**Kick-off memo: full-vehicle driving simulator**

Car makers and road-safety institutes want to test drivers in a complete car, with accelerations that last long enough to feel like a lane change or a braking. We will build a driving simulator for them: a closed projection dome with a car inside, on a hexapod, on a two-axis table that runs on rails along a hall. Volume is two a year.

**Payload.** A saloon without drivetrain, 4.8 m long, 1.84 m wide, 1,100 kg, with underbody fixings where we ask for them. Four people, 400 kg.

**Table.** Usable travel of at least 19 m along the hall and 7 m across. 2.5 m/s, 5 m/s² at peak and 1.5 m/s² sustained on both axes.

**Dome motion,** each from mid-height: heave ±0.5 m, roll and pitch ±15°, yaw ±20°. Heave at 0.8 m/s and 5 m/s².

**Picture.** All round, with at least 2.5 m from the driver's eye to the screen. The air inside must stay comfortable.

**Hall.** Indoors and dry. Everything, in any position, stays within 36 m by 20 m and 10.5 m high. The slab takes 110 t in all. The hall gives 400 V three-phase and chilled water at floor level. Its builder sets the boarding gallery to suit us.

**Safety.** On loss of power the table stops within 1.2 m from full speed, and the dome stays up. If control fails at the end of travel, the people feel no more than 2.5 g. Opening the door stops all motion, and the door opens from inside without power.

**Means.** We have a fabrication and machine shop with sheet-metal, welding, paint and assembly bays, and the usual subcontractors for castings, mouldings, extrusions, gears, grinding, heat treatment, plating and electronics. Drives, bearings and controls can be bought in.

---

**What has to be pushed**

I start with masses, because everything follows from them. My estimates are 4.7 t for the dome with its car, 0.4 t of people, 3.3 t for six legs, 4.4 t for the carriage and 12.6 t for the gantry. So 12.8 t moves across the hall and 25.4 t along it. At 5 m/s² the long axis needs 25.4 × 5 = 127 kN.

A ball screw is out: 100 mm thick and 22 m long, it is limited by whirling to 21.9 × 100 / 22,000² × 10⁷ = 45 rpm. Rack and pinion could do it with four pinions at 32 kN each, but their backlash becomes a knock whenever the acceleration changes sign, and the driver would feel it. I choose iron-core linear motors. Eight primaries of 17.7 kN peak give 142 kN, or 5.6 m/s². Rated, they give 44 kN, or 1.7 m/s². Six on the cross axis give 106 kN and 33 kN, or 8.3 and 2.6 m/s².

The price is the magnets' pull of 35 kN on each primary. Under the gantry, two primaries share four guide blocks, so a block takes 17.5 kN from them on average, against its 140 kN rating.

**Keeping the gantry straight**

Two box beams, 400 × 400 × 10 mm and 3.7 m apart, cross the hall. On two tracks 12.08 m apart, each would sag 63 kN × 12.08³ / (48EI) = 28 mm under half the carriage load. With five tracks the spans are about 3 m and the same sum gives 0.5 mm. So there are five tracks: two with motors and two rails each, and three with one rail each.

With the carriage 4.25 m off centre, its inertia twists the gantry by 12.8 × 5 × 4.25 = 272 kN m. The four rails on the motor tracks take that with about 13 kN sideways on their outermost blocks.

A continuous screed under all the tracks, 110 mm thick, would weigh about 96 t. Separate plinths weigh 36 t. Steel beds of 40 mm plate lie on them, levelled with jacking screws. The plate is drawn as rolled: before release the seats of the rails and magnets must be milled flat, and the rails still need careful alignment on site.

**Stopping it**

Two spring-applied callipers of 60 kN grip a steel fin beside the middle rail: 120 / 25.4 = 4.7 m/s², so 0.95 m from the motors' top speed of 3 m/s, plus closing time. Three rail brakes of 20 kN do the same for the carriage.

Hydraulic buffers take an overrun. At 3 m/s the gantry carries 114 kJ, and two buffers of 60 kJ meet it at each end: 5% to spare on an estimated mass, so they must be larger. Their 230 mm stroke means 3² / (2 × 0.23) = 19.6 m/s², or 2 g at even force. Steel flags trip the overtravel switches 300 mm before the buffers.

**Six legs**

The lower joints lie on a 2.4 m radius and the upper ones on 1.5 m, with 2.95 m between joint centres when settled. A stroke of 1.1 m gives 1.25 m of heave. About the middle, 20° of roll or pitch and 25° of yaw stay within that stroke.

Hydraulic cylinders would need 88 kN / 20 MPa × 0.96 m/s = 250 l/min each at peak, through hoses that cross both table axes. I take electric ball screws. A motor beside the screw would shorten the leg but put a belt between brake and load. The settled height has room for a motor in line, so rotor and brake sit directly on the screw.

The screw is 63 × 32 mm. At 1,800 rpm it moves 0.96 m/s. A level dome loads each leg with 50 kN / 6 / 0.83 = 10 kN, or 57 N m. Heaving at 5 m/s² needs about 80 N m for the load and 165 N m for rotor and screw. The motor gives 220 N m rated and 500 N m peak, which is 38 and 88 kN. The 450 N m brake holds 88 kN.

Retracted, the screw stands 1.2 m out of its nut and whirling would limit it to about 1,480 rpm. A bronze bush on its free end therefore runs in the rod's bore. The rod may turn in its barrel, which gives the leg its last freedom, and the controller corrects for the nut's turn.

Each universal joint has 50 mm trunnions in needle bushes. At 88 kN a pin sees 44 kN × 15.7 mm / 12,270 mm³ = 56 MPa. Trunnions are 100Cr6, hardened and ground. Forks and cross blocks are flame-cut S355, milled and bored in line, since two machines a year don't repay casting patterns.

**A room round a car**

The car's corners reach 2.57 m from its middle, and people must walk past them. That gives a 6.4 m floor rim, widening to 7.0 m at the belt. The driver sits 0.38 m off centre, about 3.0 m from the screen.

Moulded shell panels would be stiff, but need a mould for each shape. I divide the wall into 18 sectors and four bands instead. Each panel is 1.5 mm aluminium, laser-cut and rolled to one radius, and screwed to welded 50 mm aluminium ribs. The upper half is the lower half turned over. Screens of the same sheet are bonded inside the ribs, and six projectors hang from the roof above the car.

The floor is a welded S355 truss round a hexagon of 300 × 120 mm box beams, which take both the upper joints and the car's mounts. Most of the steelwork, here and in the table, is sawn hollow section and cut plate, drilled in jigs, welded and painted. That asks for straight members with plain mitres.

**Power across moving axes**

The hall's chilled water and the cables from the drive cabinets, which are not drawn, end at four floor connectors. Two large chains feed the gantry and, through two more, the carriage. A smaller chain beside each motor track carries the surge motors' cables and chilled water. On the carriage a pump circulates water through the sway motors and a cooling unit, which also blows air into the dome through three hoses. Two junction boxes serve three legs each. Limit switches, door bolt and stop button share a two-channel stop circuit.

**Putting it together**

Beds, rails and magnet ways are laid first. Gantry and carriage are welded aside, fitted with their motors and lowered on to their guide blocks. Legs are built on the bench and pinned in, so one can be exchanged whole. The floor truss follows, then the car, and the finished shell is craned over it. A cover on each motor comes off for its plugs.

**Against the brief**

- Payload: met; car and people are in the loads above.
- Travel: met across the hall, 7.9 m between switches. Along it missed: there are 21.6 m between switches, but only 10.9 m of them keep the side chains' upper runs from passing over their cables.
- Speed: met, 3 m/s. Peak acceleration: 5.6 and 8.3 m/s². Sustained: 1.7 and 2.6 m/s². Both are met across the hall; along it they leave 15 and 6 kN for the drag of guides and chains, still to be worked out. All rest on estimated masses.
- Dome motion: met on stroke, ±0.62 m, ±20°, ±20° and ±25°. Heave speed and acceleration: met, at least 1.0 m/s outside the last 100 mm of leg stroke, where the drives are held to 0.3 m/s, and 5 m/s² at half the peak torque.
- Eye to screen: met, 3.0 m. Picture and air: to be tested, once the cooling unit's output is set against the projectors' 6 × 450 W = 2.7 kW.
- Hall: met with the dome tilted 20° at the ends of travel, about 31.4 × 17.0 m and 9.3 m high; the legs' extreme poses beyond that, and room for the drive cabinets, are to be checked. Slab: met, 95 t estimated.
- Power-off stop: 0.95 m plus closing time, to be tested; the brakes must close in (1.2 − 0.95) / 3 = 0.08 s, which their makers have to confirm. Dome held: met at rest, 88 kN against an estimated worst standing load of 50 kN a leg; the table's braking adds a load yet to be calculated.
- Overrun: not shown; 2 g on the table at even buffer force, but 2 × 310 / 25.4 = 24.4 m/s², or 2.5 g, at the 310 kN each stand is sized for. The stroke must grow, and the lighter carriage needs softer buffers; the buffers, and the elastomer rings that end the legs' stroke, are to be tested.
- Door: met; its bolt is in the stop circuit and has a cable release inside. The pin springs back while the door is open, so the leaf needs its own switch against a restart.

Some weak spots stay open. That 50 kN is above the motor's rated 38 kN, so extreme poses are held on the brake. The sway magnets close their 1.5 mm air gap by an estimated 0.9 mm, even with a box rib on each saddle; that leaves 0.6 mm for all tolerances, so the saddles must be stiffened. How closely the floor truss passes the barrels in the legs' extreme poses is still to be worked out. The side chains' upper runs, up to 11 m long, can sag on to the cables in their troughs and rub the surge motors' live cores bare. Before release the side troughs must get glide rails past the chains' fixed ends, as the main troughs have, and both chains must run the full travel clear of the cables. The model doesn't have these rails: still to be worked out is how each chain comes down to them from its side arm, 0.26 m higher, since that bends it backwards. The door leaf leans with the wall, so when open its foot stands nearly 0.4 m into the passage. I therefore have the gallery's middle set 0.2 m from the doorway's, towards the latch side, in line with what stays clear.

design.py (build123d, millimetres) builds the pieces and their assembly, and ends with product, the parts list, where each made piece names the folder of its shop programs. Its other words: bodies: what moves as one, the first standing still; joins: how the copies of a body hold; joints: a tree, each at 0 in the pose drawn; stops: copies that meet at the end of a range; loops: pins that close a linkage; couples: gears, screws, belts and cables; cables: drawn only; order: each copy with the way it comes from, and how far; show: about six seconds of the product at work; stands: false if it is held, hung or bolted down; mounted: what a wall, door or bench holds; yearly: how many are made in a year; spec: the ratings, loads, sizes and flows of such a product; drives: what moves each axis; tools: tool points with their payload. Part 1 of 4:

FILE: design.py
"""Full-vehicle driving simulator: a projection dome on an electric hexapod, on an X-Y table with linear motors.

x runs along the gantry, y along the floor tracks, z up. The origin is on the floor under the middle of the dome.
"""

import functools
import math
from collections import defaultdict, namedtuple

from build123d import *


# ---------------------------------------------------------------- floor tracks
BAY = 4000  # beds, rails and magnet ways come in this length
TROUGH_L, SECTION = 2000, 1200  # lengths of the floor troughs, and of the trays
TRACK_START, TRACK_BAYS = -23600, 7  # the far end
MOTOR_TRACK_X, OUTER_TRACK_X = 3075, 6040
PLINTH_H, PLINTH_SLOPE, PLINTH_MARGIN = 110, 60, 170
BED_T, MOTOR_BED_W, OUTER_BED_W = 40, 680, 410
MIDDLE_BED_W, MIDDLE_BED_X = 800, 180
BED_Z = PLINTH_H + BED_T
ANCHOR_X, MOTOR_ANCHORS, PLAIN_ANCHORS = 285, 14, 6  # anchors a side in one bay
ANCHOR_HEAD, ANCHOR_L = 36, 100
RAIL_X, SCALE_X = 210, 128  # on a motor track
# Profile rail and flanged long block of size 55, DIN 645
RAIL_W, RAIL_H, RAIL_WAIST, RAIL_SINK = 53, 44, 38, 20
RAIL_SCREWS = 8
BLOCK_H, BLOCK_W, BLOCK_L, BLOCK_GAP, BLOCK_FLANGE, BLOCK_HOLES = 70, 140, 204, 13, 26, (116, 95)
MAGNET_W, MAGNET_H, MAGNET_PLATES, AIR_GAP = 230, 16, 6, 1.5
MAGNET_SCREWS = 18  # a side in one bay: a primary's 35 kN pull lifts the way under 0.1 mm between them
PRIMARY_L, PRIMARY_HOLES, PORT_X, PORT_Y, PORT_H = 725, (170, 180), 90, 180, 20
PRIMARY_H = BLOCK_H - MAGNET_H - AIR_GAP
SCALE_W, SCALE_H, READER_L, READER_W = 10, 2, 100, 16
FIN_X, FIN_H, FIN_FOOT, FIN_T, FIN_BOLTS, FIN_BAYS = 440, 200, 100, 15, 10, 6
FIN_BOLT_X = FIN_X + 60
STAND_L, STAND_W, STAND_T, STAND_BACK, STAND_Z = 600, 400, 50, 280, 400  # buffer stands at the track ends, for 310 kN each
BUFFER_L, BUFFER_STROKE, BUFFER_D, BUFFER_ROD, BUFFER_HOLES = 560, 230, 110, 50, (150, 110)
BUFFER_PLATE, BUFFER_FLANGE, STRIKE_T = (200, 160, 20), 22, 40  # the last: caps that a buffer strikes
JACK_Y = (-1430, 0, 1430)  # tapped holes for the levelling screws, which come out after grouting
TROUGH_START, TROUGH_H, TROUGH_T, TROUGH_SECTIONS = -25600, 200, 2, 12
MAIN_TROUGH_X, MAIN_TROUGH_W = (1390, 1860), 400
SIDE_TROUGH_X, SIDE_TROUGH_W, SIDE_START, SIDE_SECTIONS = 4000, 330, -23000, 12
DUCT_X, DUCT_W, DUCT_H, DUCT_SECTIONS, SIDE_DUCT_SECTIONS = 2320, 300, 80, 11, 2
CLIP_H, CLIP_FOOT, CLIP_W, CLIP_T, CLIP_SCREW_Z = 160, 60, 60, 6, 140
GLIDE_T, GLIDE_GUIDE, GLIDE_W, GLIDE_H, GLIDE_SCREW_Z = 3, 44, 72, 38, 15  # glide rails; guide face and ledge from the trough's wall
GLIDES, GLIDE_GAP = 5, 600  # lengths a side, and the gap from a chain's fixed end to the first

# ---------------------------------------------------------------- gantry
SHOE_T = 25  # plates that stand on the guide blocks
SHOE_Z = BED_Z + BLOCK_H
SPINE_Z, SPINE_H, SPINE_W, SLEDGE_L, SLEDGE_W = SHOE_Z + SHOE_T, 300, 100, 2600, 600
BEAM, BEAM_Y = 400, 1850
BEAM_Z = SPINE_Z + SPINE_H
BEAM_TOP = BEAM_Z + BEAM
FRONT_HALF, REAR_HALF = 8000, 7200
CROSS_W, BRACE_RUN, CAP_T = 300, 2300, 10  # between the beams
TRUCK_L, TRUCK_W, TRUCK_BLOCK_Y, POST = 620, 220, 200, 200
SLEDGE_BLOCK_Y, SLEDGE_MOTOR_Y, SLEDGE_READER_Y = (700, 2450), (450, 1250), 2200
WAY_T, WAY_W = 20, 380  # the rail seats on the beams
WAY_RAIL, WAY_SCALE, WAY_MAGNET = 130, 48, -75  # from a beam's middle, toward the other beam
WAY_Z = BEAM_TOP + WAY_T
ARM_H, ARM_Z, FRONT_ARM_X, REAR_ARM_X, REAR_ARM_L = 160, 1370, 7280, 6330, 500
POST_PAD = (500, 380, 25)  # spreads a rear post's moment to the beam's side walls
BRAKE_ARM_X, CALLIPER_Y, CALLIPER, CALLIPER_PLATE_T = 230, (-2450, -2200), (200, 200, 275), 40
KEEL_X, KEEL_DEPTH = (-1900, -900, -650, -150), 210
CHAIN_BAR, CHAIN_BAR_X = 120, (1100, 2150)
GUSSET_L, GUSSET_H, GUSSET_T, GUSSET_Z, GUSSET_HOLES = 700, 300, 12, 870, (200, 330, 670)
TRAY_END, TRAY_SECTIONS, TRAY_W, TRAY_H, TRAY_OUT = -1800, 4, 400, 180, 500
LADDER_SECTIONS, LADDER_W, LADDER_LIP, GUSSET_PITCH = 3, 200, 20, 500
GANTRY_LADDER_X, CARRIAGE_LADDER_X = 350, 250

# ---------------------------------------------------------------- carriage
SADDLE_L, SADDLE_IN, SADDLE_OUT, SADDLE_X = 2440, 210, 330, 1225
SADDLE_Z = WAY_Z + BLOCK_H
SADDLE_BLOCK_X, SADDLE_MOTOR_X, SADDLE_BEAM_X, SADDLE_READER_X = (690, 1110), 385, 900, 350
FRAME_Z, FRAME_H, FRAME_W, JOINT_BEAM_W = SADDLE_Z + SHOE_T, 350, 200, 400
FRAME_TOP = FRAME_Z + FRAME_H
CARRIAGE_HALF, FASCIA_H, FASCIA_W, JOINT_BEAM_Y, TAIL_Y = 2450, 400, 100, -1200, 2600
FASCIA_Y = -BEAM_Y - SADDLE_OUT
STRIKER = 150
PAD = (320, 800, 30)
DECK = (2000, 2000, 10)
DECK_Y, BLOWER_Y, PUMP_Y = -400, -100, -900
BLOWER, BLOWER_FAN, BLOWER_FEET = (850, 600, 640), 590, (930, 500)
HOSE_D, HOSE_X, HOSE_BAR_L, HOSE_BAR_Y, HOSE_BAR_Z = 180, (-300, 0, 300), 1170, 260, 2180
EARTH_BAR, EARTH_BAR_X, EARTH_BAR_Z = (450, 30, 6), (-950, 600), 1300
BOX, BOX_T, BOX_X, BOX_Z = (420, 260, 120), 2, (-400, 1560), 1270
BOARD, BOARD_HOLES, BOARD_CORNER, BOARD_Z = (120, 80, 1.6), (110, 70), 3, 12
TERMINALS = ((12, 10.2), (18, 3.5))  # count and pitch: for the motors' cores, and in three tiers for 24 V and signals
MOVER_X, MOVER_W, MOVER_H = -2000, 200, 50

# ---------------------------------------------------------------- cable chains: width, height, link pitch
MAIN_CHAIN, SIDE_CHAIN, CROSS_CHAIN = (300, 80, 125), (220, 55, 90), (300, 80, 125)
MAIN_FIXED_Y, MAIN_LOOP_Y, MAIN_LOOP_R = -12200, -15000, 300
SIDE_FIXED_Y, SIDE_LOOP_Y, SIDE_MOVER_Y = -7400, 3100, 2300  # behind the gantry
CROSS_LOOP_X = -4200
POWER_D, BUS_D, LEAD_D, WATER_D, CONNECTOR = 22, 14, 8, 16, (280, 160, 75)  # cables and hoses, and the floor connectors at their start

# ---------------------------------------------------------------- hexapod
LOWER_R, LOWER_SPLIT, UPPER_R, UPPER_SPLIT = 2400, 5, 1500, 13  # joint circles, and half the angle of a pair
FORK_W, FORK_GAP, EAR, LEG_CROTCH, FOOT_CROTCH, FORK_BASE, FORK_ROOT = 100, 130, 40, 140, 150, 40, 12
FOOT_L, FOOT_HOLES, FORK_PCD, PILOT = 340, (290, 50), 90, 4
TOP_LEAN, TOP_SKEW = 30, 18  # a top fork leans toward its leg, in a plane turned so far from its beam
TOP_FOOT, TOP_HOLES, TOP_NOSE = (-265, 155), (-240, 130), 10  # along its foot, from the joint's middle
EAR_X = FORK_GAP / 2 + EAR
LOWER_Z = FRAME_TOP + PAD[2] + FOOT_CROTCH + FORK_BASE
CROSS, CROSS_H, CROSS_CORNER, BORE_CHAMFER, CROSS_CHAMFER = 120, 100, 18, 1.5, 0.5
PIN_D, PIN_SEAT, PIN_FLANGE, PIN_FLANGE_T, PIN_PCD, PIN_JOURNAL_L, WASHER_T = 50, 68, 100, 12, 84, 29, 2
PIN_FILLET, END_PLAY = 1.5, 0.15  # the play is on each side of a cross block
NEEDLE_OD, NEEDLE_L = 58, 25  # drawn cup, size 5025
MOTOR_W, MOTOR_CORNER, SHIELD_CORNER, MOTOR_BORE, TIE_X, FLUTE = 290, 30, 80, 250, 111, (120, 10)
# Stations along a leg, from the middle of its lower joint
END_PLATE_T, BRAKE_CASE_T, REAR_SHIELD_T, STATOR_CASE_T, FRONT_SHIELD_T, BARREL_T = LEG_CROTCH + FORK_BASE, 214, 400, 430, 985, 1025
FLANGE_T, BARREL_END_T, HEAD_SKIRT, HEAD_END_T = 25, 2400, 60, 2490
BARREL_D, BARREL_WALL, BARREL_BORE, HEAD_D = 273, 6.5, 260.2, 292
STACK_T, STACK_L, WINDING_L, STATOR_BORE, ROTOR_D, ROTOR_SEAT = 515, 400, 35, 170, 168, 50
THRUST, THRUST_PCD, THRUST_SINK = (60, 145, 45), 120, 24  # double-row angular contact thrust bearing, bolted type 60145
TAIL_BEARING, TAIL_BEARING_T, TAIL_FLOAT = (45, 85, 19), 405, 1.5  # ball bearing 6209; its outer ring floats
BRAKE_D, BRAKE_L, BRAKE_PCD, BRAKE_SEAT = 236, 105, 212, 40
ENCODER_D, ENCODER_L, ENCODER_PCD, ENCODER_SEAT = 80, 40, 96, 25
SCREW_D, SCREW_LEAD, SCREW_END_T, COLLAR_L = 63, 32, 2400, 15
STEADY_SEAT, STEADY_L, STEADY_PLAY, STEADY_PCD, AIR_HOLE = 35, 30, 0.4, 52, 6  # the bush on the screw's free end
NUT_T, NUT_D, NUT_L, NUT_FLANGE, NUT_FLANGE_L, NUT_PCD = 1160, 95, 115, 150, 25, 125
PISTON_D, PISTON_L, PISTON_DISC, BAND_SEAT, BAND_L, ROD_FLANGE_L = 256, 99, 50, 250, 40, 29
ROD_D, ROD_BORE, BUSH_D, BUSH_L, WIPER_D, WIPER_L = 110, 70, 125, 70, 135, 10
BREATHER_T, BREATHER_D, HEAD_SCREWS = 1090, 25, 12
RETRACT, EXTEND = 50, 1050  # stroke each way from the settled pose
LOWER_CUSHION, UPPER_CUSHION = (236, 172), (244, 186)  # outside and bore, with room to bulge
COVER_T, COVER_L, COVER_W, COVER_H, COVER_FLANGE, COVER_SCREW_T, SIGN_W = 260, 990, 180, 75, 22, (500, 900), 230
POWER_PLUG_AT, SIGNAL_PLUG_AT, POWER_PLUG_SIZE, SIGNAL_PLUG_SIZE = (-25, 462), (35, 272), (25, 46, 110), (20, 26, 60)
THRUST_T = FRONT_SHIELD_T + 44 - THRUST_SINK
BRAKE_T = REAR_SHIELD_T - PILOT - BRAKE_L
PISTON_T = NUT_T + NUT_FLANGE_L
ROD_FLANGE_T = PISTON_T + PISTON_L - PILOT
ROD_T = ROD_FLANGE_T + ROD_FLANGE_L - PILOT

# ---------------------------------------------------------------- dome
SECTORS = 18
HALF = 180 / SECTORS
RIM_R, CREASE_R, BELT_R = 3200, 3420, 3500
BELT_Z, CREASE_DZ, RIM_DZ = 6070, 670, 1640  # the wall is the same above and below its belt
FLOOR_Z = BELT_Z - RIM_DZ
HEX_W, HEX_H, UPPER_PAD = 300, 120, (280, 1040, 30)
UPPER_Z = FLOOR_Z - HEX_H - UPPER_PAD[2] - FOOT_CROTCH - FORK_BASE
HEX_R = round(UPPER_R * math.cos(math.radians(UPPER_SPLIT)))
HUB_D, RIM_TUBE_R, RIM_TUBE, CHORD, KNEE_R, KNEE_Z, KNEE = 508, 3140, (60, 100, 4), (60, 50, 3), 2250, 4140, 80
DECK_T, DECK_R, SPIGOT_R, SPIGOT_D, SPIGOT_L, SPIGOT_ANGLES = 2.5, 3095, 1950, 160, 100, (200, 100, 340)
RING_IN, RING_OUT, RING_T, RING_BOLTS = 3100, 3194, 15, 6
SKIN_T, SEAM, BOND, RIB, RIB_T = 1.5, 3, 0.1, 50, 5
SLOTS, SLOT_W, SLOT_L, SLOT_DZ, SLOT_SPAN = 19, 20, 150, 1325, 16.4
PANEL_SCREW_X, PANEL_SCREW_END = 12, 80
SCREEN_DZ = 1520  # inside the dome
RAFTER_H, ROOF_HUB_D, ROOF_HUB_L, PROJECTOR_PLATE, PROJECTOR_R, PROJECTORS = 100, 500, 500, (1900, 15), 690, 6
WEB_T, WEB_END, WEB_TIP, WEB_CHORD, WEB_WINDOWS = 5, 3050, 20, 60, ((300, 850), (900, 1500), (1550, 2200))
PROJECTOR, PROJECTOR_HOLES = (480, 420, 200), (300, 260)
HOOD_R, HOOD, HOOD_TOP, HOOD_VENT, HOODS = 2780, (480, 340, 150), 260, 260, 6
MOUNT, MOUNT_X, CAR_L, CAR_W, WHEEL_D = 150, 600, 4800, 1840, 680
DOOR_ANGLE, DOOR_IN, DOOR_SWING, HINGE_R, HINGE_DZ = 160, 1.1, 100, 3535, 520  # the door, on the boarding side
LUG_R, LUG_T, LUG_GAP, DOOR_STOP_R = 20, 20, 2.5, 45
BOLT_LIFT, BOLT_THREAD, BOLT_HEAD = 12, 33, 10

TRACK_END = TRACK_START + TRACK_BAYS * BAY
BUFFER_REACH = BUFFER_L + BUFFER_PLATE[2] - STAND_BACK  # past the end of a track
SURGE = (TRACK_START + BUFFER_REACH + SLEDGE_L, TRACK_END - BUFFER_REACH - SLEDGE_L)
SWAY = FRONT_ARM_X - BUFFER_PLATE[2] - BUFFER_L - CARRIAGE_HALF
REAR_STRIKER_X = REAR_ARM_X - BUFFER_PLATE[2] - BUFFER_L - SWAY

# ================================================================ features that many pieces share
X, Y, Z = Vector(1, 0, 0), Vector(0, 1, 0), Vector(0, 0, 1)
UP, DOWN = (Align.CENTER, Align.CENTER, Align.MIN), (Align.CENTER, Align.CENTER, Align.MAX)
FLIP, TURN = Rot(180, 0, 0), Rot(0, 0, 180)
BOTH = (-1, 1)
PITCH = {3: 0.5, 4: 0.7, 5: 0.8, 6: 1, 8: 1.25, 10: 1.5, 12: 1.75, 14: 2, 16: 2, 20: 2.5}

# A pattern of holes. Each spot's z points out of the face. kind: "clear", "tap" (through) or "blind" (tapped).
Holes = namedtuple("Holes", "spots d depth kind sink pitch", defaults=("clear", 0, 0))
# A length of rectangular hollow section along x; each cut is (mitre, bevel); place is where its first copy lies.
Bar = namedtuple("Bar", "w h wall length start end place holes", defaults=((),))
# Sheet folded along y: the middle line of its section in x and z.
Fold = namedtuple("Fold", "line t length holes", defaults=((),))


def sin(a):
    return math.sin(math.radians(a))


def cos(a):
    return math.cos(math.radians(a))


def polar(r, a, z=0):
    return Vector(r * cos(a), r * sin(a), z)


def spread(count, length=BAY):
    """The middles of equal parts of a length."""
    return [(k + 0.5) * length / count - length / 2 for k in range(count)]


def pair(distance):
    return (-distance / 2, distance / 2)


def grid(xs, ys, z=0):
    return [Pos(x, y, z) for x in xs for y in ys]


def circle(pcd, count, z=0, start=0):
    return [Pos(polar(pcd / 2, start + 360 * k / count, z)) for k in range(count)]


def around(count, start=0):
    return [Rot(0, 0, start + 360 * k / count) for k in range(count)]


def facing(at, way):
    return Plane(at, z_dir=way).location


def each(outer, inner):
    """Every place of inner within every place of outer."""
    return [a * b for a in outer for b in (inner if isinstance(inner, list) else [inner])]


def under(spots):
    return each(spots, FLIP)


def drill(*patterns):
    for h in patterns:
        with Locations(*each(h.spots, Pos(0, 0, 1))):
            Cylinder(h.d / 2, h.depth + 1, align=DOWN, mode=Mode.SUBTRACT)
        if h.kind == "blind":
            core, deep = (h.d - PITCH[h.d]) / 2, h.depth + 3 * PITCH[h.d]
            with Locations(*h.spots):
                Cylinder(core, deep, align=DOWN, mode=Mode.SUBTRACT)
            with Locations(*each(h.spots, Pos(0, 0, -deep))):
                Cone(0, core, 0.6 * core, align=DOWN, mode=Mode.SUBTRACT)
        if h.sink:
            with Locations(*h.spots):
                Cone(0, h.sink / 2, h.sink / 2, align=DOWN, mode=Mode.SUBTRACT)


def sockets(*patterns):
    """The tapped holes of a bought unit."""
    for h in patterns:
        with Locations(*h.spots):
            Cylinder(h.d / 2, h.depth, align=DOWN, mode=Mode.SUBTRACT)


def bar(section, a, b, side, start=None, end=None, holes=()):
    """A bar from a to b, its width along side, its ends cut to the faces whose normals are start and end."""
    a, b = Vector(a), Vector(b)
    frame = Plane(a, x_dir=b - a, z_dir=(b - a).cross(side))
    cuts = [tuple(round(math.degrees(math.atan(-n.dot(way) / n.dot(frame.x_dir))), 3) + 0 for way in (frame.y_dir, frame.z_dir)) if n else (0, 0) for n in (start, end)]
    return Bar(*section, round((b - a).length, 2), *cuts, frame.location, holes)


def sawn(b):
    with BuildPart() as tube:
        with BuildSketch(Plane.YZ.offset(-2 * max(b.w, b.h))):
            RectangleRounded(b.w, b.h, 2 * b.wall)
            RectangleRounded(b.w - 2 * b.wall, b.h - 2 * b.wall, b.wall, mode=Mode.SUBTRACT)
        extrude(amount=b.length + 4 * max(b.w, b.h))
        for x, (mitre, bevel), keep in ((0, b.start, Keep.TOP), (b.length, b.end, Keep.BOTTOM)):
            split(bisect_by=Plane((x, 0, 0), z_dir=(1, -sin(mitre) / cos(mitre), -sin(bevel) / cos(bevel))), keep=keep)
        drill(*b.holes)
    return tube.part


def pipe(d, bore, length, z=0, holes=()):
    with BuildPart() as tube:
        with BuildSketch(Plane.XY.offset(z)):
            Circle(d / 2)
            Circle(bore / 2, mode=Mode.SUBTRACT)
        extrude(amount=length)
        drill(*holes)
    return tube.part


def plate(w, length, t, holes=(), corner=5, x=0, y=0):
    with BuildPart() as flat:
        with BuildSketch():
            with Locations((x, y)):
                RectangleRounded(w, length, corner)
        extrude(amount=t)
        drill(*holes)
    return flat.part


def folded(f):
    """Inner bend radius: one thickness."""
    with BuildPart() as sheet:
        with BuildSketch(Plane.XZ):
            with BuildLine():
                FilletPolyline(*f.line, radius=1.5 * f.t)
            trace(line_width=f.t)
        extrude(amount=f.length / 2, both=True)
        drill(*f.holes)
    return sheet.part


def turned(outside, inside=(), holes=()):
    """outside, inside: (diameter, z) from the lower end up."""
    inside = inside or [(0, outside[0][1]), (0, outside[-1][1])]
    with BuildPart() as part:
        with BuildSketch(Plane.XZ):
            Polygon(*[(d / 2, z) for d, z in [*outside, *inside[::-1]]], align=None)
        revolve(axis=Axis.Z)
        drill(*holes)
    return part.part


def steps(z, *rows, lead=0):
    """A stepped profile from z up: (diameter, length) a step. lead: the chamfer at both ends, negative in a bore."""
    line = []
    for d, length in rows:
        line += [(d, z), (d, z + length)]
        z += length
    if lead:
        (d0, z0), (d1, z1) = line[0], line[-1]
        line = [(d0 - 2 * lead, z0), (d0, z0 + abs(lead)), *line[1:-1], (d1, z1 - abs(lead)), (d1 - 2 * lead, z1)]
    return line


# ================================================================ standard fasteners
CAP_HEAD = {3: (5.5, 2.5), 4: (7, 3), 5: (8.5, 4), 6: (10, 5), 8: (13, 6), 10: (16, 8), 12: (18, 10), 14: (21, 12), 16: (24, 14), 20: (30, 17)}


def socket_screw(profile, key, top, depth):
    with BuildPart() as screw:
        add(turned(profile))
        with BuildSketch(Plane.XY.offset(top)):
            RegularPolygon(key / 2, 6, major_radius=False)
        extrude(amount=-depth, mode=Mode.SUBTRACT)
    return screw.part


def make_cap_screw(d, length):  # ISO 4762
    head, key = CAP_HEAD[d]
    return socket_screw(steps(-length, (d, length), (head, d)), key, d, 0.55 * d)


def make_button_screw(d, length):  # ISO 7380
    return socket_screw([*steps(-length, (d, length), (1.9 * d, 0.1 * d)), (1.5 * d, 0.35 * d), (0.85 * d, 0.55 * d)], 0.6 * d, 0.55 * d, 0.4 * d)


def make_sunk_screw(d, length, head):  # ISO 10642, DIN 7991
    return socket_screw([(d, -length), (d, (d - head) / 2), (head, 0)], 0.6 * d, 0, 0.35 * d)


def make_tie_nut():  # ISO 7040 M16, nylon insert
    with BuildPart() as nut:
        with BuildSketch():
            RegularPolygon(12, 6, major_radius=False)
        extrude(amount=14.8)
        add(turned([(22.6, 14.8), (22.6, 17.9), (19.2, 19.6)]))
        Hole(8)
    return nut.part


def make_key(w, h, length):  # DIN 6885 A, along z, standing on y = 0
    with BuildPart() as key:
        with BuildSketch(Plane.XZ):
            SlotOverall(length, w, rotation=90)
        extrude(amount=-h)
    return key.part


# ================================================================ floor tracks
def anchors(xs, count):
    return grid(xs, spread(count), BED_T)


MOTOR_ANCHOR_SPOTS = anchors(pair(2 * ANCHOR_X), MOTOR_ANCHORS)
OUTER_ANCHOR_SPOTS = anchors(pair(OUTER_BED_W - 110), PLAIN_ANCHORS)
MIDDLE_ANCHOR_SPOTS = anchors((-150, FIN_X - 80), PLAIN_ANCHORS)
RAIL_SPOTS = grid([0], spread(RAIL_SCREWS))
MAGNET_SPOTS = grid(pair(MAGNET_W - 24), spread(MAGNET_SCREWS))
FIN_SPOTS = grid([FIN_BOLT_X], spread(FIN_BOLTS), BED_T)
STAND_SPOTS = grid(pair(STAND_W - 90), spread(4, STAND_L + 60), STAND_T)


def cast_in(spots):
    """M20 sockets in the concrete under a row of anchors; their bars run on into the hall's slab, which is left out."""
    return Holes([Pos(s.position.X, s.position.Y, PLINTH_H) for s in spots], 20, 75, "tap")


def plinth(w, length, spots, x=0):
    half = w / 2 + PLINTH_MARGIN
    with BuildPart() as concrete:
        with BuildSketch(Plane.XZ):
            Polygon((x - half - PLINTH_SLOPE, 0), (x + half + PLINTH_SLOPE, 0), (x + half, PLINTH_H), (x - half, PLINTH_H), align=None)
        extrude(amount=length / 2, both=True)
        sockets(cast_in(spots))
    return concrete.part


def make_motor_plinth():
    return plinth(MOTOR_BED_W, BAY, MOTOR_ANCHOR_SPOTS)


def make_outer_plinth():
    return plinth(OUTER_BED_W, BAY, OUTER_ANCHOR_SPOTS)


def make_middle_plinth():
    return plinth(MIDDLE_BED_W - 100, BAY, MIDDLE_ANCHOR_SPOTS, MIDDLE_BED_X)


def make_stand_plinth():
    return plinth(STAND_W - 200, STAND_L, STAND_SPOTS)


def rail_taps(xs, t):
    return Holes(each(grid(xs, [0], t), RAIL_SPOTS), 14, t, "tap")


def magnet_taps(x, t):
    return Holes(each([Pos(x, 0, t)], MAGNET_SPOTS), 8, t, "tap")


def anchor_holes(spots):
    return [Holes(spots, 22, BED_T, sink=ANCHOR_HEAD), Holes(grid(sorted({s.position.X for s in spots}), JACK_Y, BED_T), 16, BED_T, "tap")]


MOTOR_BED_HOLES = [*anchor_holes(MOTOR_ANCHOR_SPOTS), rail_taps(pair(2 * RAIL_X), BED_T), magnet_taps(0, BED_T)]
OUTER_BED_HOLES = [*anchor_holes(OUTER_ANCHOR_SPOTS), rail_taps([0], BED_T)]
MIDDLE_BED_HOLES = [*anchor_holes(MIDDLE_ANCHOR_SPOTS), rail_taps([0], BED_T), Holes(FIN_SPOTS, 16, BED_T, "tap")]


def make_motor_bed():
    return plate(MOTOR_BED_W, BAY - 4, BED_T, MOTOR_BED_HOLES)


def make_outer_bed():
    return plate(OUTER_BED_W, BAY - 4, BED_T, OUTER_BED_HOLES)


def make_middle_bed():
    return plate(MIDDLE_BED_W, BAY - 4, BED_T, MIDDLE_BED_HOLES, x=MIDDLE_BED_X)


def rail_bar(length, play=0):
    w, waist, h = RAIL_W / 2 + play, RAIL_WAIST / 2 + play, RAIL_H
    side = [(w, 0), (w, 0.45 * h), (waist, 0.58 * h), (waist, 0.68 * h), (w, 0.8 * h), (w, 0.95 * h + play), (w - 2, h + play)]
    with BuildPart() as rail:
        with BuildSketch(Plane.XZ):
            Polygon(*side, *[(-x, z) for x, z in side[::-1]], align=None)
        extrude(amount=length / 2, both=True)
    return rail.part


def make_rail():
    with BuildPart() as rail:
        add(rail_bar(BAY))
        with Locations(*each(RAIL_SPOTS, Pos(0, 0, RAIL_H))):
            CounterBoreHole(8, 11.5, RAIL_SINK, RAIL_H)
    return rail.part


BLOCK_TAPS = Holes(grid(*map(pair, BLOCK_HOLES), BLOCK_H), 14, BLOCK_FLANGE, "tap")


def make_guide_block():
    with BuildPart() as block:
        with Locations((0, 0, BLOCK_H)):
            Box(BLOCK_W, BLOCK_L - 48, BLOCK_FLANGE, align=DOWN)
            Box(100, BLOCK_L - 48, BLOCK_H - BLOCK_GAP, align=DOWN)
        with Locations((0, 0, BLOCK_GAP)):  # end caps with their wipers
            Box(96, BLOCK_L, BLOCK_H - BLOCK_GAP - 3, align=UP)
        add(rail_bar(BLOCK_L, 0.1), mode=Mode.SUBTRACT)
        sockets(BLOCK_TAPS)
    return block.part


def make_rail_brake():
    with BuildPart() as brake:
        with Locations((0, 0, BLOCK_H)):
            Box(BLOCK_W, BLOCK_L + 60, BLOCK_H - BLOCK_GAP, align=DOWN)
        chamfer(brake.edges().filter_by(Axis.Z), 8)
        add(rail_bar(2 * BLOCK_L, 0.5), mode=Mode.SUBTRACT)
        sockets(BLOCK_TAPS)
    return brake.part


def make_magnet_way():
    with BuildPart() as way:
        Box(MAGNET_W, BAY - 2, MAGNET_H, align=UP)
        with Locations((0, 0, MAGNET_H)):
            with GridLocations(1, BAY / MAGNET_PLATES, 1, MAGNET_PLATES - 1):  # seams between the plates
                Box(MAGNET_W, 6, 2, align=DOWN, mode=Mode.SUBTRACT)
        with Locations(*each(MAGNET_SPOTS, Pos(0, 0, MAGNET_H))):
            CounterBoreHole(4.5, 7.5, 9, MAGNET_H)
    return way.part


SOCKET, WATER_PORTS = Pos(PORT_X, 0), grid([PORT_X], pair(2 * PORT_Y))
PRIMARY_TAPS = Holes(grid(pair(PRIMARY_HOLES[0]), spread(4, 4 * PRIMARY_HOLES[1])), 10, 20, "tap")


def make_primary():
    """The coil part of a linear motor; it hangs from z = 0, and its socket and two water ports rise through the plate above."""
    with BuildPart() as primary:
        Box(MAGNET_W, PRIMARY_L, PRIMARY_H, align=DOWN)
        chamfer(primary.edges().filter_by(Axis.Z), 8)
        with Locations(SOCKET):
            Cylinder(23, PORT_H, align=UP)
        with Locations(*WATER_PORTS):
            Cylinder(10, PORT_H, align=UP)
        sockets(PRIMARY_TAPS)
    return primary.part


def make_scale_tape():
    with BuildPart() as tape:
        Box(SCALE_W, BAY - 0.5, SCALE_H, align=UP)
    return tape.part


READER_TAPS = Holes(grid([0], pair(70)), 5, 14, "tap")


def make_scale_reader():
    with BuildPart() as reader:
        Box(READER_W, READER_L, BLOCK_H - SCALE_H - 1, align=DOWN)
        chamfer(reader.edges().filter_by(Axis.X).group_by(Axis.Z)[0], 12)
        sockets(READER_TAPS)
    return reader.part


SWITCH_D, SWITCH_L, FLAG_LEAD = 18, 83, 300
FLAG = (30, FLAG_LEAD + BUFFER_STROKE + 20, 8)  # it trips its switch ahead of the buffers, and holds it through their stroke
FLAG_MID = FLAG_LEAD - FLAG[1] / 2


def make_limit_switch():
    """An M18 inductive switch, its sensing face down and 4 mm over the flags; it is set by its thread and lock nut."""
    return turned(steps(FLAG[2] + 4 - BLOCK_H, (SWITCH_D, SWITCH_L), (28, 4), (12, 14)))


def make_limit_flag():
    return plate(*FLAG)


FIN_HOLES = [Holes(grid([FIN_BOLT_X - FIN_X], spread(FIN_BOLTS), FIN_T), 18, FIN_T)]


def angle_bar(foot, h, t, length, holes):
    with BuildPart() as part:
        with BuildSketch(Plane.XZ):
            Rectangle(foot, t, align=Align.MIN)
            Rectangle(t, h, align=Align.MIN)
        extrude(amount=length / 2, both=True)
        drill(*holes)
    return part.part


def make_brake_fin():
    return angle_bar(FIN_FOOT, FIN_H, FIN_T, BAY - 2, FIN_HOLES)


STAND_HOLES = [Holes(STAND_SPOTS, 22, STAND_T)]
STAND_POST = bar((POST, POST, 10), (0, 0, STAND_T), (0, 0, STAND_Z + 100 - PLINTH_H), X)
BUFFER_SPOTS = grid(*map(pair, BUFFER_HOLES), BUFFER_FLANGE)
BUFFER_PLATE_HOLES = [Holes(grid(*map(pair, BUFFER_HOLES), BUFFER_PLATE[2]), 16, BUFFER_PLATE[2], "tap"), Holes([Pos(0, 0, BUFFER_PLATE[2])], 20, BUFFER_PLATE[2])]


def make_stand_foot():
    return plate(STAND_W, STAND_L - 10, STAND_T, STAND_HOLES, 20)


def make_stand_post():
    return sawn(STAND_POST)


def make_buffer_plate():
    return plate(*BUFFER_PLATE, BUFFER_PLATE_HOLES, 12)


def make_buffer_body():
    with BuildPart() as body:
        add(plate(BUFFER_PLATE[0] - 10, BUFFER_PLATE[1] - 10, BUFFER_FLANGE, [Holes(BUFFER_SPOTS, 18, BUFFER_FLANGE)], 12))
        Cylinder(BUFFER_D / 2, BUFFER_L - BUFFER_STROKE, align=UP)
        with Locations((0, 0, 40)):
            Cylinder(BUFFER_ROD / 2, BUFFER_L, align=UP, mode=Mode.SUBTRACT)
    return body.part


def make_buffer_rod():
    return turned(steps(BUFFER_L - BUFFER_STROKE - 50, (BUFFER_ROD, BUFFER_STROKE + 20), (BUFFER_ROD + 14, 30), lead=3))


# A length of roll-formed trunking along x, its back on z = 0.
Channel = namedtuple("Channel", "w h length holes")


def trough(w, *spots):
    """spots: (x, z) of the screws in each wall, besides the clip's."""
    return Channel(w, TROUGH_H, TROUGH_L - 2, [Holes([facing((x, s * (w / 2 - TROUGH_T), z), -s * Y) for x, z in ((0, CLIP_SCREW_Z), *spots) for s in BOTH], 7, TROUGH_T)])


def trunking(c):
    with BuildPart() as channel:
        with BuildSketch(Plane.YZ):
            Rectangle(c.w, c.h, align=UP[1:])
            with Locations((0, TROUGH_T)):
                Rectangle(c.w - 2 * TROUGH_T, c.h, align=UP[1:], mode=Mode.SUBTRACT)
        extrude(amount=c.length / 2, both=True)
        drill(*c.holes)
    return channel.part


GLIDE_Z, GLIDE_SCREWS = TROUGH_T + MAIN_CHAIN[1] + 0.5 + GLIDE_T / 2, spread(2, TROUGH_L)  # the ledge lies just over the height of the chain's lower run
MAIN_TROUGH, SIDE_TROUGH = trough(MAIN_TROUGH_W, *[(x, GLIDE_Z + GLIDE_SCREW_Z) for x in GLIDE_SCREWS]), trough(SIDE_TROUGH_W)
GLIDE_RAIL = Fold([(GLIDE_T / 2, 0), (GLIDE_T / 2, GLIDE_H), (GLIDE_GUIDE - GLIDE_T / 2, GLIDE_H), (GLIDE_GUIDE - GLIDE_T / 2, 0), (GLIDE_W, 0)], GLIDE_T, TROUGH_L - 2,
                  [Holes([facing((0, y, GLIDE_SCREW_Z), -X) for y in GLIDE_SCREWS], 6, GLIDE_T, "tap")])
DUCT = Channel(DUCT_W, DUCT_H, TROUGH_L - 2, [Holes(under(grid(spread(2, TROUGH_L), pair(DUCT_W - 40))), 9, TROUGH_T)])  # for floor anchors
CLIP_HOLES = [Holes([Pos(CLIP_FOOT - 18, 0, CLIP_T)], 11, CLIP_T), Holes([facing((0, 0, CLIP_SCREW_Z), -X)], 6, CLIP_T, "tap")]


def make_main_trough():
    return trunking(MAIN_TROUGH)


def make_side_trough():
    return trunking(SIDE_TROUGH)


def make_duct_cover():
    return trunking(DUCT)


def make_glide_rail():
    """Past a main chain's fixed end it guides the upper run, and carries it over the cables that lie in the trough."""
    return folded(GLIDE_RAIL)


def make_trough_clip():
    return angle_bar(CLIP_FOOT, CLIP_H, CLIP_T, CLIP_W, CLIP_HOLES)


# ================================================================ cable chains
CHAIN_CHEEK, CHAIN_FOOT, CHAIN_SAG_R = 20, 8, 900


def chain_path(fixed, loop, low, high, over):
    """The middle line of a chain in the plane of u and z: lower run, loop, then the points of the upper run."""
    way = math.copysign(1, loop - fixed)
    with BuildLine() as path:
        Line((fixed, low), (loop, low))
        ThreePointArc((loop, low), (loop + way * (high - low) / 2, (low + high) / 2), (loop, high))
        if len(over) > 1:
            FilletPolyline((loop, high), *over, radius=CHAIN_SAG_R)
        else:
            Line((loop, high), over[0])
    return path.wire()


MAIN_LOW, SIDE_LOW = TROUGH_T + MAIN_CHAIN[1] / 2, TROUGH_T + SIDE_CHAIN[1] / 2
MAIN_HIGH, MAIN_GLIDE, MAIN_END = MAIN_LOW + 2 * MAIN_LOOP_R, MAIN_LOW + MAIN_CHAIN[1] + 4, BEAM_Z + MAIN_CHAIN[1] / 2
SIDE_MOVER = 80
SIDE_HIGH = SPINE_Z + SIDE_MOVER + SIDE_CHAIN[1] / 2
CROSS_LOW, CROSS_HIGH = GUSSET_Z + TROUGH_T + CROSS_CHAIN[1] / 2, FRAME_Z + FASCIA_H + CROSS_CHAIN[1] / 2
MAIN_RUN = (MAIN_FIXED_Y, MAIN_LOOP_Y, MAIN_LOW, MAIN_HIGH,
            [(MAIN_LOOP_Y + 350, MAIN_HIGH), (MAIN_LOOP_Y + 1900, MAIN_GLIDE), (-SLEDGE_L - 1500, MAIN_GLIDE), (-SLEDGE_L - 250, MAIN_END), (CHAIN_BAR - SLEDGE_L, MAIN_END)])
SIDE_RUN = (SIDE_FIXED_Y, SIDE_LOOP_Y, SIDE_LOW, SIDE_HIGH, [(SIDE_MOVER_Y - SIDE_MOVER / 2, SIDE_HIGH)])
CROSS_RUN = (TRAY_END - 100, CROSS_LOOP_X, CROSS_LOW, CROSS_HIGH, [(MOVER_X + MOVER_W / 2, CROSS_HIGH)])
MAIN_PATH, SIDE_PATH, CROSS_PATH = (chain_path(*run) for run in (MAIN_RUN, SIDE_RUN, CROSS_RUN))


def chain_foot(path, size):
    """Where the two screws of the moving end's bracket bear, with u along y."""
    end = path @ 1
    return grid(pair(size[0] - 2 * CHAIN_CHEEK - 40), [end.X - (path % 1).X * 40], end.Y - size[1] / 2 + CHAIN_FOOT)


def chain(path, size):
    """Two cheeks, nicked at each joint between links, with a pair of stays across each link."""
    w, h, pitch = size
    links, nick, stay, out, inside = round(path.length / pitch), 0.12 * h, 0.15 * pitch, h / 2 + 1.5, h / 2 - 8
    frames = [(path @ (k / links / 2), path % (k / links / 2)) for k in range(2 * links + 1)]

    def outline(*runs):
        """Each run: some places along the chain, and the (along, out) points that stand at each of them on both edges."""
        edges = [[(p.X + u * t.X - side * v * t.Y, p.Y + u * t.Y + side * v * t.X) for marks, shape in runs for p, t in marks for u, v in shape] for side in BOTH]
        return edges[0] + edges[1][::-1]

    end, way = frames[-1]
    with BuildPart() as bracket:  # at the moving end
        with Locations((0, end.X - 40 * way.X, end.Y - h / 2 + CHAIN_FOOT)):
            Box(w - CHAIN_CHEEK, 70, CHAIN_FOOT, align=DOWN)
        drill(Holes(chain_foot(path, size), 9, CHAIN_FOOT))
    with BuildPart() as part:
        with BuildSketch(Plane.YZ.offset(-w / 2)):
            Polygon(*outline((frames[:1], [(0, h / 2)]), (frames[2:-2:2], [(-nick, h / 2), (0, h / 2 - nick), (nick, h / 2)]), (frames[-1:], [(0, h / 2)])), align=None)
        extrude(amount=w, dir=X, clean=False)
        with BuildSketch(Plane.YZ.offset(CHAIN_CHEEK - w / 2)):
            Polygon(*outline((frames[:1], [(-10, out)]), (frames[1:-4:2], [(-stay, out), (-stay, inside), (stay, inside), (stay, out)]), (frames[-1:], [(10, out)])), align=None)
        extrude(amount=w - 2 * CHAIN_CHEEK, dir=X, clean=False, mode=Mode.SUBTRACT)
        add(bracket.part, clean=False)
    return part.part


def make_main_chain():
    return chain(MAIN_PATH, MAIN_CHAIN)


def make_side_chain():
    return chain(SIDE_PATH, SIDE_CHAIN)


def make_cross_chain():
    return chain(CROSS_PATH, CROSS_CHAIN)


def make_floor_connector():
    """A row of keyed heavy-duty sockets and water couplings facing +y, where the hall's cables and hoses end."""
    with BuildPart() as connector:
        Box(*CONNECTOR, align=(Align.CENTER, Align.MAX, Align.MIN))
        chamfer(connector.edges().filter_by(Axis.Y).group_by(Axis.Z)[-1], 12)
        with Locations((0, 0, 8)):
            Box(CONNECTOR[0] - 20, 40, CONNECTOR[2] - 20, align=(Align.CENTER, Align.MIN, Align.MIN))
    return connector.part


MAIN_CHAINS = grid(MAIN_TROUGH_X, [0])
SIDE_CHAINS = grid(pair(2 * SIDE_TROUGH_X), [0])
TRAY_Y = BEAM_Y + BEAM / 2 + TRAY_OUT
CROSS_CHAINS = each(grid([0], pair(2 * TRAY_Y)), Rot(0, 0, -90))


def with_taps(b, spots, d, drop=0):
    """The bar with tapped holes in its wall, under screws that bear at these spots of the product."""
    return b._replace(holes=[*b.holes, Holes([b.place.inverse() * s * Pos(0, 0, -drop) for s in spots], d, b.wall, "tap")])


# ================================================================ gantry
BEAM_FACE, BEAM_BACK, BEAM_MID = BEAM_Y + BEAM / 2, BEAM_Y - BEAM / 2, BEAM_Z + BEAM / 2
ARM_Y = BEAM_Y - WAY_MAGNET
FRONT_BEAM = bar((BEAM, BEAM, 10), (0, 0, BEAM_MID), (FRONT_HALF / 2, 0, BEAM_MID), Y)
REAR_BEAM = bar((BEAM, BEAM, 10), (0, 0, BEAM_MID), (REAR_HALF / 2, 0, BEAM_MID), Y)
CROSS_BEAM = bar((CROSS_W, BEAM - 50, 8), (0, -BEAM_BACK, BEAM_MID), (0, BEAM_BACK, BEAM_MID), X)
BRACE = bar((POST, POST, 6), (-BRACE_RUN / 2, -BEAM_BACK, BEAM_MID), (BRACE_RUN / 2, BEAM_BACK, BEAM_MID), Z, Y, Y)
SPINE = bar((SPINE_W, SPINE_H, 10), (0, STRIKE_T - SLEDGE_L, SPINE_Z + SPINE_H / 2), (0, SLEDGE_L - STRIKE_T, SPINE_Z + SPINE_H / 2), X)
BRAKE_ARM = bar((SPINE_W, SPINE_H, 10), (BRAKE_ARM_X, STRIKE_T - SLEDGE_L, SPINE_Z + SPINE_H / 2), (BRAKE_ARM_X, -BEAM_BACK, SPINE_Z + SPINE_H / 2), X)
PEDESTAL = bar((POST, POST, 10), (0, 0, SPINE_Z), (0, 0, BEAM_Z), X)
TRUCK_RIB = bar((POST, 100, 8), (0, -BEAM_FACE - 50, BEAM_Z), (0, -BEAM_FACE - 50, BEAM_TOP - 20), X)
FRONT_POST_X, REAR_POST_X = FRONT_HALF + CAP_T + POST / 2, REAR_ARM_X + REAR_ARM_L / 2
FRONT_POST = bar((POST, POST, 10), (FRONT_POST_X, 0, BEAM_Z), (FRONT_POST_X, 0, ARM_Z - ARM_H / 2), X)
REAR_POST = bar((POST, POST, 10), (REAR_POST_X, 0, BEAM_TOP + POST_PAD[2]), (REAR_POST_X, 0, ARM_Z - ARM_H / 2), X)
FRONT_ARM = bar((POST, ARM_H, 8), (FRONT_ARM_X, 0, ARM_Z), (FRONT_POST_X + POST / 2, 0, ARM_Z), Y)
REAR_ARM = bar((POST, ARM_H, 8), (REAR_ARM_X, 0, ARM_Z), (REAR_ARM_X + REAR_ARM_L, 0, ARM_Z), Y)
CHAIN_BAR_Y, CHAIN_BAR_Z = CHAIN_BAR / 2 - SLEDGE_L, BEAM_Z - CHAIN_BAR / 2
MAIN_CHAIN_SCREWS = each(MAIN_CHAINS, chain_foot(MAIN_PATH, MAIN_CHAIN))
SIDE_CHAIN_SCREWS = each(SIDE_CHAINS, chain_foot(SIDE_PATH, SIDE_CHAIN))
CROSS_CHAIN_SCREWS = each(CROSS_CHAINS, chain_foot(CROSS_PATH, CROSS_CHAIN))
CHAIN_BEAM = with_taps(bar((CHAIN_BAR, CHAIN_BAR, 8), (CHAIN_BAR_X[0], CHAIN_BAR_Y, CHAIN_BAR_Z), (CHAIN_BAR_X[1], CHAIN_BAR_Y, CHAIN_BAR_Z), Y), MAIN_CHAIN_SCREWS, 8, CHAIN_FOOT)
CHAIN_ARM = bar((100, CHAIN_BAR, 6), (0, CHAIN_BAR - SLEDGE_L, CHAIN_BAR_Z), (0, -BEAM_BACK, CHAIN_BAR_Z), X)
CHAIN_STAY = bar((80, 80, 5), (CHAIN_BAR_X[1] - 20, -BEAM_FACE - 370, CHAIN_BAR_Z), (CHAIN_BAR_X[1] + 560, -BEAM_FACE, BEAM_MID), Vector(-370, 580, 0), X, Y)
SIDE_ARM = with_taps(bar((SIDE_MOVER, SIDE_MOVER, 8), (MOTOR_TRACK_X + SPINE_W / 2, SIDE_MOVER_Y, SPINE_Z + SIDE_MOVER / 2), (SIDE_TROUGH_X + SIDE_CHAIN[0] / 2, SIDE_MOVER_Y, SPINE_Z + SIDE_MOVER / 2), Y),
                     SIDE_CHAIN_SCREWS[2:], 8, CHAIN_FOOT)


def make_front_beam():
    return sawn(FRONT_BEAM)


def make_rear_beam():
    return sawn(REAR_BEAM)


def make_cross_beam():
    return sawn(CROSS_BEAM)


def make_brace():
    return sawn(BRACE)


def make_spine():
    return sawn(SPINE)


def make_brake_arm():
    return sawn(BRAKE_ARM)


def make_pedestal():
    return sawn(PEDESTAL)


def make_truck_rib():
    return sawn(TRUCK_RIB)


def make_front_post():
    return sawn(FRONT_POST)


def make_rear_post():
    return sawn(REAR_POST)


def make_front_arm():
    return sawn(FRONT_ARM)


def make_rear_arm():
    return sawn(REAR_ARM)


def make_chain_beam():
    return sawn(CHAIN_BEAM)


def make_chain_arm():
    return sawn(CHAIN_ARM)


def make_chain_stay():
    return sawn(CHAIN_STAY)


def make_side_arm():
    return sawn(SIDE_ARM)


def cap(w, h, y=0):
    """Closes a hollow section, with a vent hole."""
    return plate(w, h, CAP_T, [Holes([Pos(0, y, CAP_T)], 12, CAP_T)], 12)


def make_beam_cap():
    return cap(BEAM - 8, BEAM - 8, 160)


SPINE_CAP_HOLES, STRIKER_CAP_HOLES = ([Holes([Pos(0, y, STRIKE_T)], 12, STRIKE_T)] for y in (110, -50))


def make_spine_cap():
    return plate(SPINE_W - 8, SPINE_H - 8, STRIKE_T, SPINE_CAP_HOLES, 12)


def make_post_pad():
    return plate(*POST_PAD, corner=20)


def make_arm_cap():
    return cap(POST - 6, ARM_H - 6)


def hung(places, taps, t=SHOE_T):
    """Where the screws bear on a plate for the units under it."""
    return [Pos(0, 0, t) * p * Pos(s.position.X, s.position.Y) for p in places for s in taps.spots]


def shoe_holes(blocks, motors=(), readers=(), switches=(), brakes=(), either_way=()):
    """either_way: the same motors turned round, for a plate that serves both hands."""
    top, ported = Pos(0, 0, SHOE_T), [*motors, *either_way]
    holes = [Holes(hung(blocks, BLOCK_TAPS), 16, SHOE_T), Holes(hung(motors, PRIMARY_TAPS), 11, SHOE_T), Holes(hung(readers, READER_TAPS), 5.5, SHOE_T),
             Holes(each(switches, top), SWITCH_D, SHOE_T, "tap", pitch=1), Holes(each(readers, top), 12, SHOE_T),
             Holes(each([*brakes, *each(ported, SOCKET)], top), 50, SHOE_T), Holes(each(each(ported, WATER_PORTS), top), 30, SHOE_T)]
    return [h for h in holes if h.spots]


TRUCK_BLOCKS = grid([0], pair(2 * TRUCK_BLOCK_Y))
SLEDGE_BLOCKS, SLEDGE_MOTORS = grid(pair(2 * RAIL_X), SLEDGE_BLOCK_Y), grid([0], SLEDGE_MOTOR_Y)
SLEDGE_READER, SLEDGE_SWITCH = [Pos(SCALE_X, SLEDGE_READER_Y)], [Pos(-SCALE_X - 12, SLEDGE_READER_Y)]
TRUCK_HOLES = shoe_holes(TRUCK_BLOCKS)
SLEDGE_HOLES = shoe_holes(SLEDGE_BLOCKS, SLEDGE_MOTORS, SLEDGE_READER, SLEDGE_SWITCH, either_way=each(SLEDGE_MOTORS, TURN))
WAY_HOLES = [rail_taps([WAY_RAIL], WAY_T), magnet_taps(WAY_MAGNET, WAY_T)]


def make_truck_plate():
    return plate(TRUCK_W, TRUCK_L, SHOE_T, TRUCK_HOLES, 20)


def make_sledge_plate():
    return plate(SLEDGE_W, SLEDGE_L - 20, SHOE_T, SLEDGE_HOLES, 20, y=SLEDGE_L / 2 - 5)


def make_way_plate():
    return plate(WAY_W, BAY - 4, WAY_T, WAY_HOLES)


CALLIPER_X = FIN_X + FIN_T / 2
CALLIPER_TAPS = Holes(grid(pair(CALLIPER[0] - 60), pair(CALLIPER[1] - 60)), 20, 30, "tap")
CALLIPERS = grid([CALLIPER_X], CALLIPER_Y)
CALLIPER_PLATE_HOLES = [Holes(hung(CALLIPERS, CALLIPER_TAPS, CALLIPER_PLATE_T), 22, CALLIPER_PLATE_T)]


def make_calliper_plate():
    return plate(380, SLEDGE_L - BEAM_FACE - 20, CALLIPER_PLATE_T, CALLIPER_PLATE_HOLES, x=BRAKE_ARM_X + 155, y=10 - (SLEDGE_L + BEAM_FACE) / 2)


def make_calliper():
    """Spring-applied, it straddles the fin; it hangs from z = 0."""
    with BuildPart() as calliper:
        Box(*CALLIPER, align=DOWN)
        chamfer(calliper.edges().filter_by(Axis.Y).group_by(Axis.Z)[0], 30)
        with Locations(facing((0, 0, 90 - CALLIPER[2]), X)):  # spring pots
            Cylinder(65, CALLIPER[0] + 80)
        with Locations((0, 0, BED_Z + FIN_H + 10 - BEAM_Z)):
            Box(FIN_T + 3, CALLIPER[1], CALLIPER[2], align=DOWN, mode=Mode.SUBTRACT)
        sockets(CALLIPER_TAPS)
    return calliper.part


def make_keel():
    with BuildPart() as keel:
        with BuildSketch():
            Polygon((KEEL_X[0], 0), (KEEL_X[0], -30), (KEEL_X[1], -KEEL_DEPTH), (KEEL_X[2], -KEEL_DEPTH), (KEEL_X[3], -90), (KEEL_X[3], 0), align=None)
        extrude(amount=GUSSET_T)
    return keel.part


GUSSET_TAPS = [Holes([facing((x, 0, GUSSET_T / 2), Y) for x in GUSSET_HOLES], 6, 15, "blind")]


def make_gusset():
    with BuildPart() as gusset:
        with BuildSketch():
            Polygon((0, 0), (0, -GUSSET_H), (40, -GUSSET_H), (GUSSET_L, -40), (GUSSET_L, 0), align=None)
        extrude(amount=GUSSET_T)
        with BuildSketch() as window:
            Polygon((50, -45), (50, 55 - GUSSET_H), (GUSSET_L - 140, -45), align=None)
            fillet(window.vertices(), 12)
        extrude(amount=GUSSET_T, dir=Z, mode=Mode.SUBTRACT)
        drill(*GUSSET_TAPS)
    return gusset.part


CHAIN_TRAY = Channel(TRAY_W, TRAY_H, SECTION - 2, [Holes(grid(pair(GUSSET_PITCH), pair(GUSSET_HOLES[2] - GUSSET_HOLES[1]), TROUGH_T), 7, TROUGH_T)])
LADDER = Fold([(-LADDER_W / 2, LADDER_LIP), (-LADDER_W / 2, TROUGH_T / 2), (LADDER_W / 2, TROUGH_T / 2), (LADDER_W / 2, 4 * LADDER_LIP)], TROUGH_T, SECTION - 2,
              [Holes(grid([0], pair(GUSSET_PITCH), TROUGH_T), 7, TROUGH_T), Holes(grid(pair(LADDER_W / 2), spread(8, SECTION), TROUGH_T), 50, TROUGH_T)])


def make_chain_tray():
    return trunking(CHAIN_TRAY)


def make_cable_tray():
    return folded(LADDER)


# ================================================================ carriage
FRAME_MID, FASCIA_BACK, FASCIA_TOP = FRAME_Z + FRAME_H / 2, FASCIA_Y + FASCIA_W, FRAME_Z + FASCIA_H
FRAME, JOINT_FRAME = (FRAME_W, FRAME_H, 8), (JOINT_BEAM_W, FRAME_H, 10)

JOINT_FACE, JOINT_BACK = JOINT_BEAM_Y - JOINT_BEAM_W / 2, JOINT_BEAM_Y + JOINT_BEAM_W / 2
STUB_X = [s * (SADDLE_X + t * SADDLE_BEAM_X) for s in BOTH for t in BOTH]
BOXES = [Plane((x, FASCIA_Y, BOX_Z), x_dir=X, z_dir=-Y).location for x in BOX_X]
BOX_SPOTS = grid(pair(BOX[0] - 50), pair(BOX[1] - 70), BOX_T)
LADDER_XS = spread(LADDER_SECTIONS, LADDER_SECTIONS * SECTION)
CARRIAGE_LADDERS = each([Pos(CARRIAGE_LADDER_X + x, FASCIA_Y + FASCIA_W / 2, FASCIA_TOP) for x in LADDER_XS], Rot(0, 0, 90))
FASCIA = bar((FASCIA_W, FASCIA_H, 8), (CAP_T - CARRIAGE_HALF, FASCIA_Y + FASCIA_W / 2, FRAME_Z + FASCIA_H / 2), (CARRIAGE_HALF - CAP_T, FASCIA_Y + FASCIA_W / 2, FRAME_Z + FASCIA_H / 2), Y)
EARTH_BARS = [Plane((x, FASCIA_Y, EARTH_BAR_Z), x_dir=X, z_dir=-Y).location for x in EARTH_BAR_X]
EARTH_BAR_HOLES = [Holes(grid(pair(EARTH_BAR[0] - 30), [0], EARTH_BAR[2]), 9, EARTH_BAR[2]), Holes(grid(spread(8, EARTH_BAR[0] - 60), [0], EARTH_BAR[2]), 6, EARTH_BAR[2], "tap")]
FASCIA = with_taps(FASCIA, each(EARTH_BARS, EARTH_BAR_HOLES[0].spots), 8, EARTH_BAR[2])
FASCIA = with_taps(with_taps(FASCIA, each(BOXES, BOX_SPOTS), 8, BOX_T), each(CARRIAGE_LADDERS, LADDER.holes[0].spots), 6, TROUGH_T)
STUB = bar(FRAME, (0, FASCIA_BACK, FRAME_MID), (0, JOINT_FACE, FRAME_MID), X)
JOINT_BEAM = bar(JOINT_FRAME, (CAP_T - LOWER_R, JOINT_BEAM_Y, FRAME_MID), (LOWER_R - CAP_T, JOINT_BEAM_Y, FRAME_MID), Y)
RUNNER = bar(FRAME, (0, JOINT_BACK, FRAME_MID), (0, TAIL_Y, FRAME_MID), X)
TAIL_BEAM = bar(JOINT_FRAME, (FRAME_W / 2 - SADDLE_BEAM_X, LOWER_R - 10, FRAME_MID), (SADDLE_BEAM_X - FRAME_W / 2, LOWER_R - 10, FRAME_MID), Y)
FLANK = bar((FRAME_H - 50, FRAME_W, 8), (2150, JOINT_BACK, FRAME_MID), (SADDLE_BEAM_X + FRAME_W / 2, 850, FRAME_MID), Z, Y, X)
STRIKER_Z = FRAME_TOP - STRIKER / 2
FRONT_STRIKER = bar((STRIKER, STRIKER, 8), (STUB_X[-1] + FRAME_W / 2, 0, STRIKER_Z), (CARRIAGE_HALF - STRIKE_T, 0, STRIKER_Z), Y)
REAR_STRIKER = bar((STRIKER, STRIKER, 8), (SADDLE_BEAM_X + FRAME_W / 2, 0, STRIKER_Z), (REAR_STRIKER_X - STRIKE_T, 0, STRIKER_Z), Y)
MOVER_Z = FASCIA_TOP - MOVER_H / 2
FRONT_MOVER = with_taps(bar((MOVER_W, MOVER_H, 8), (MOVER_X, FASCIA_Y, MOVER_Z), (MOVER_X, -TRAY_Y - CROSS_CHAIN[0] / 2, MOVER_Z), X), CROSS_CHAIN_SCREWS[:2], 8, CHAIN_FOOT)
REAR_MOVER = with_taps(bar((CROSS_CHAIN[0], MOVER_H, 8), (MOVER_X - MOVER_W / 2, TRAY_Y, MOVER_Z), (FRAME_W / 2 - SADDLE_BEAM_X, TRAY_Y, MOVER_Z), Y), CROSS_CHAIN_SCREWS[2:], 8, CHAIN_FOOT)
HOSE_POST = bar((60, 60, 4), (0, HOSE_BAR_Y, FRAME_TOP + DECK[2]), (0, HOSE_BAR_Y, HOSE_BAR_Z - 20), X)
HOSE_BAR = bar((60, 40, 3), (-HOSE_BAR_L / 2, HOSE_BAR_Y, HOSE_BAR_Z), (HOSE_BAR_L / 2, HOSE_BAR_Y, HOSE_BAR_Z), Y)


def make_fascia():
    return sawn(FASCIA)


def make_stub():
    return sawn(STUB)


def make_joint_beam():
    return sawn(JOINT_BEAM)


def make_runner():
    return sawn(RUNNER)


def make_tail_beam():
    return sawn(TAIL_BEAM)


def make_flank():
    return sawn(FLANK)


def make_front_striker():
    return sawn(FRONT_STRIKER)


def make_rear_striker():
    return sawn(REAR_STRIKER)


def make_front_mover():
    return sawn(FRONT_MOVER)


def make_rear_mover():
    return sawn(REAR_MOVER)


def make_hose_post():
    return sawn(HOSE_POST)


def make_hose_bar():
    return sawn(HOSE_BAR)


def make_earth_bar():
    return plate(*EARTH_BAR, EARTH_BAR_HOLES, 3)


def make_fascia_cap():
    return cap(FASCIA_W - 6, FASCIA_H - 6, 150)


def make_joint_beam_cap():
    return cap(JOINT_BEAM_W - 8, FRAME_H - 8, 130)


def make_striker_cap():
    return plate(STRIKER - 6, STRIKER - 6, STRIKE_T, STRIKER_CAP_HOLES, 12)


# A saddle is drawn like a way plate: its rail runs along y.
SADDLE_BLOCKS = grid([WAY_RAIL], [s * y for s in BOTH for y in SADDLE_BLOCK_X])
SADDLE_BRAKE = [Pos(WAY_RAIL, 0)]
SADDLE_MOTORS = each(grid([WAY_MAGNET], pair(2 * SADDLE_MOTOR_X)), TURN)
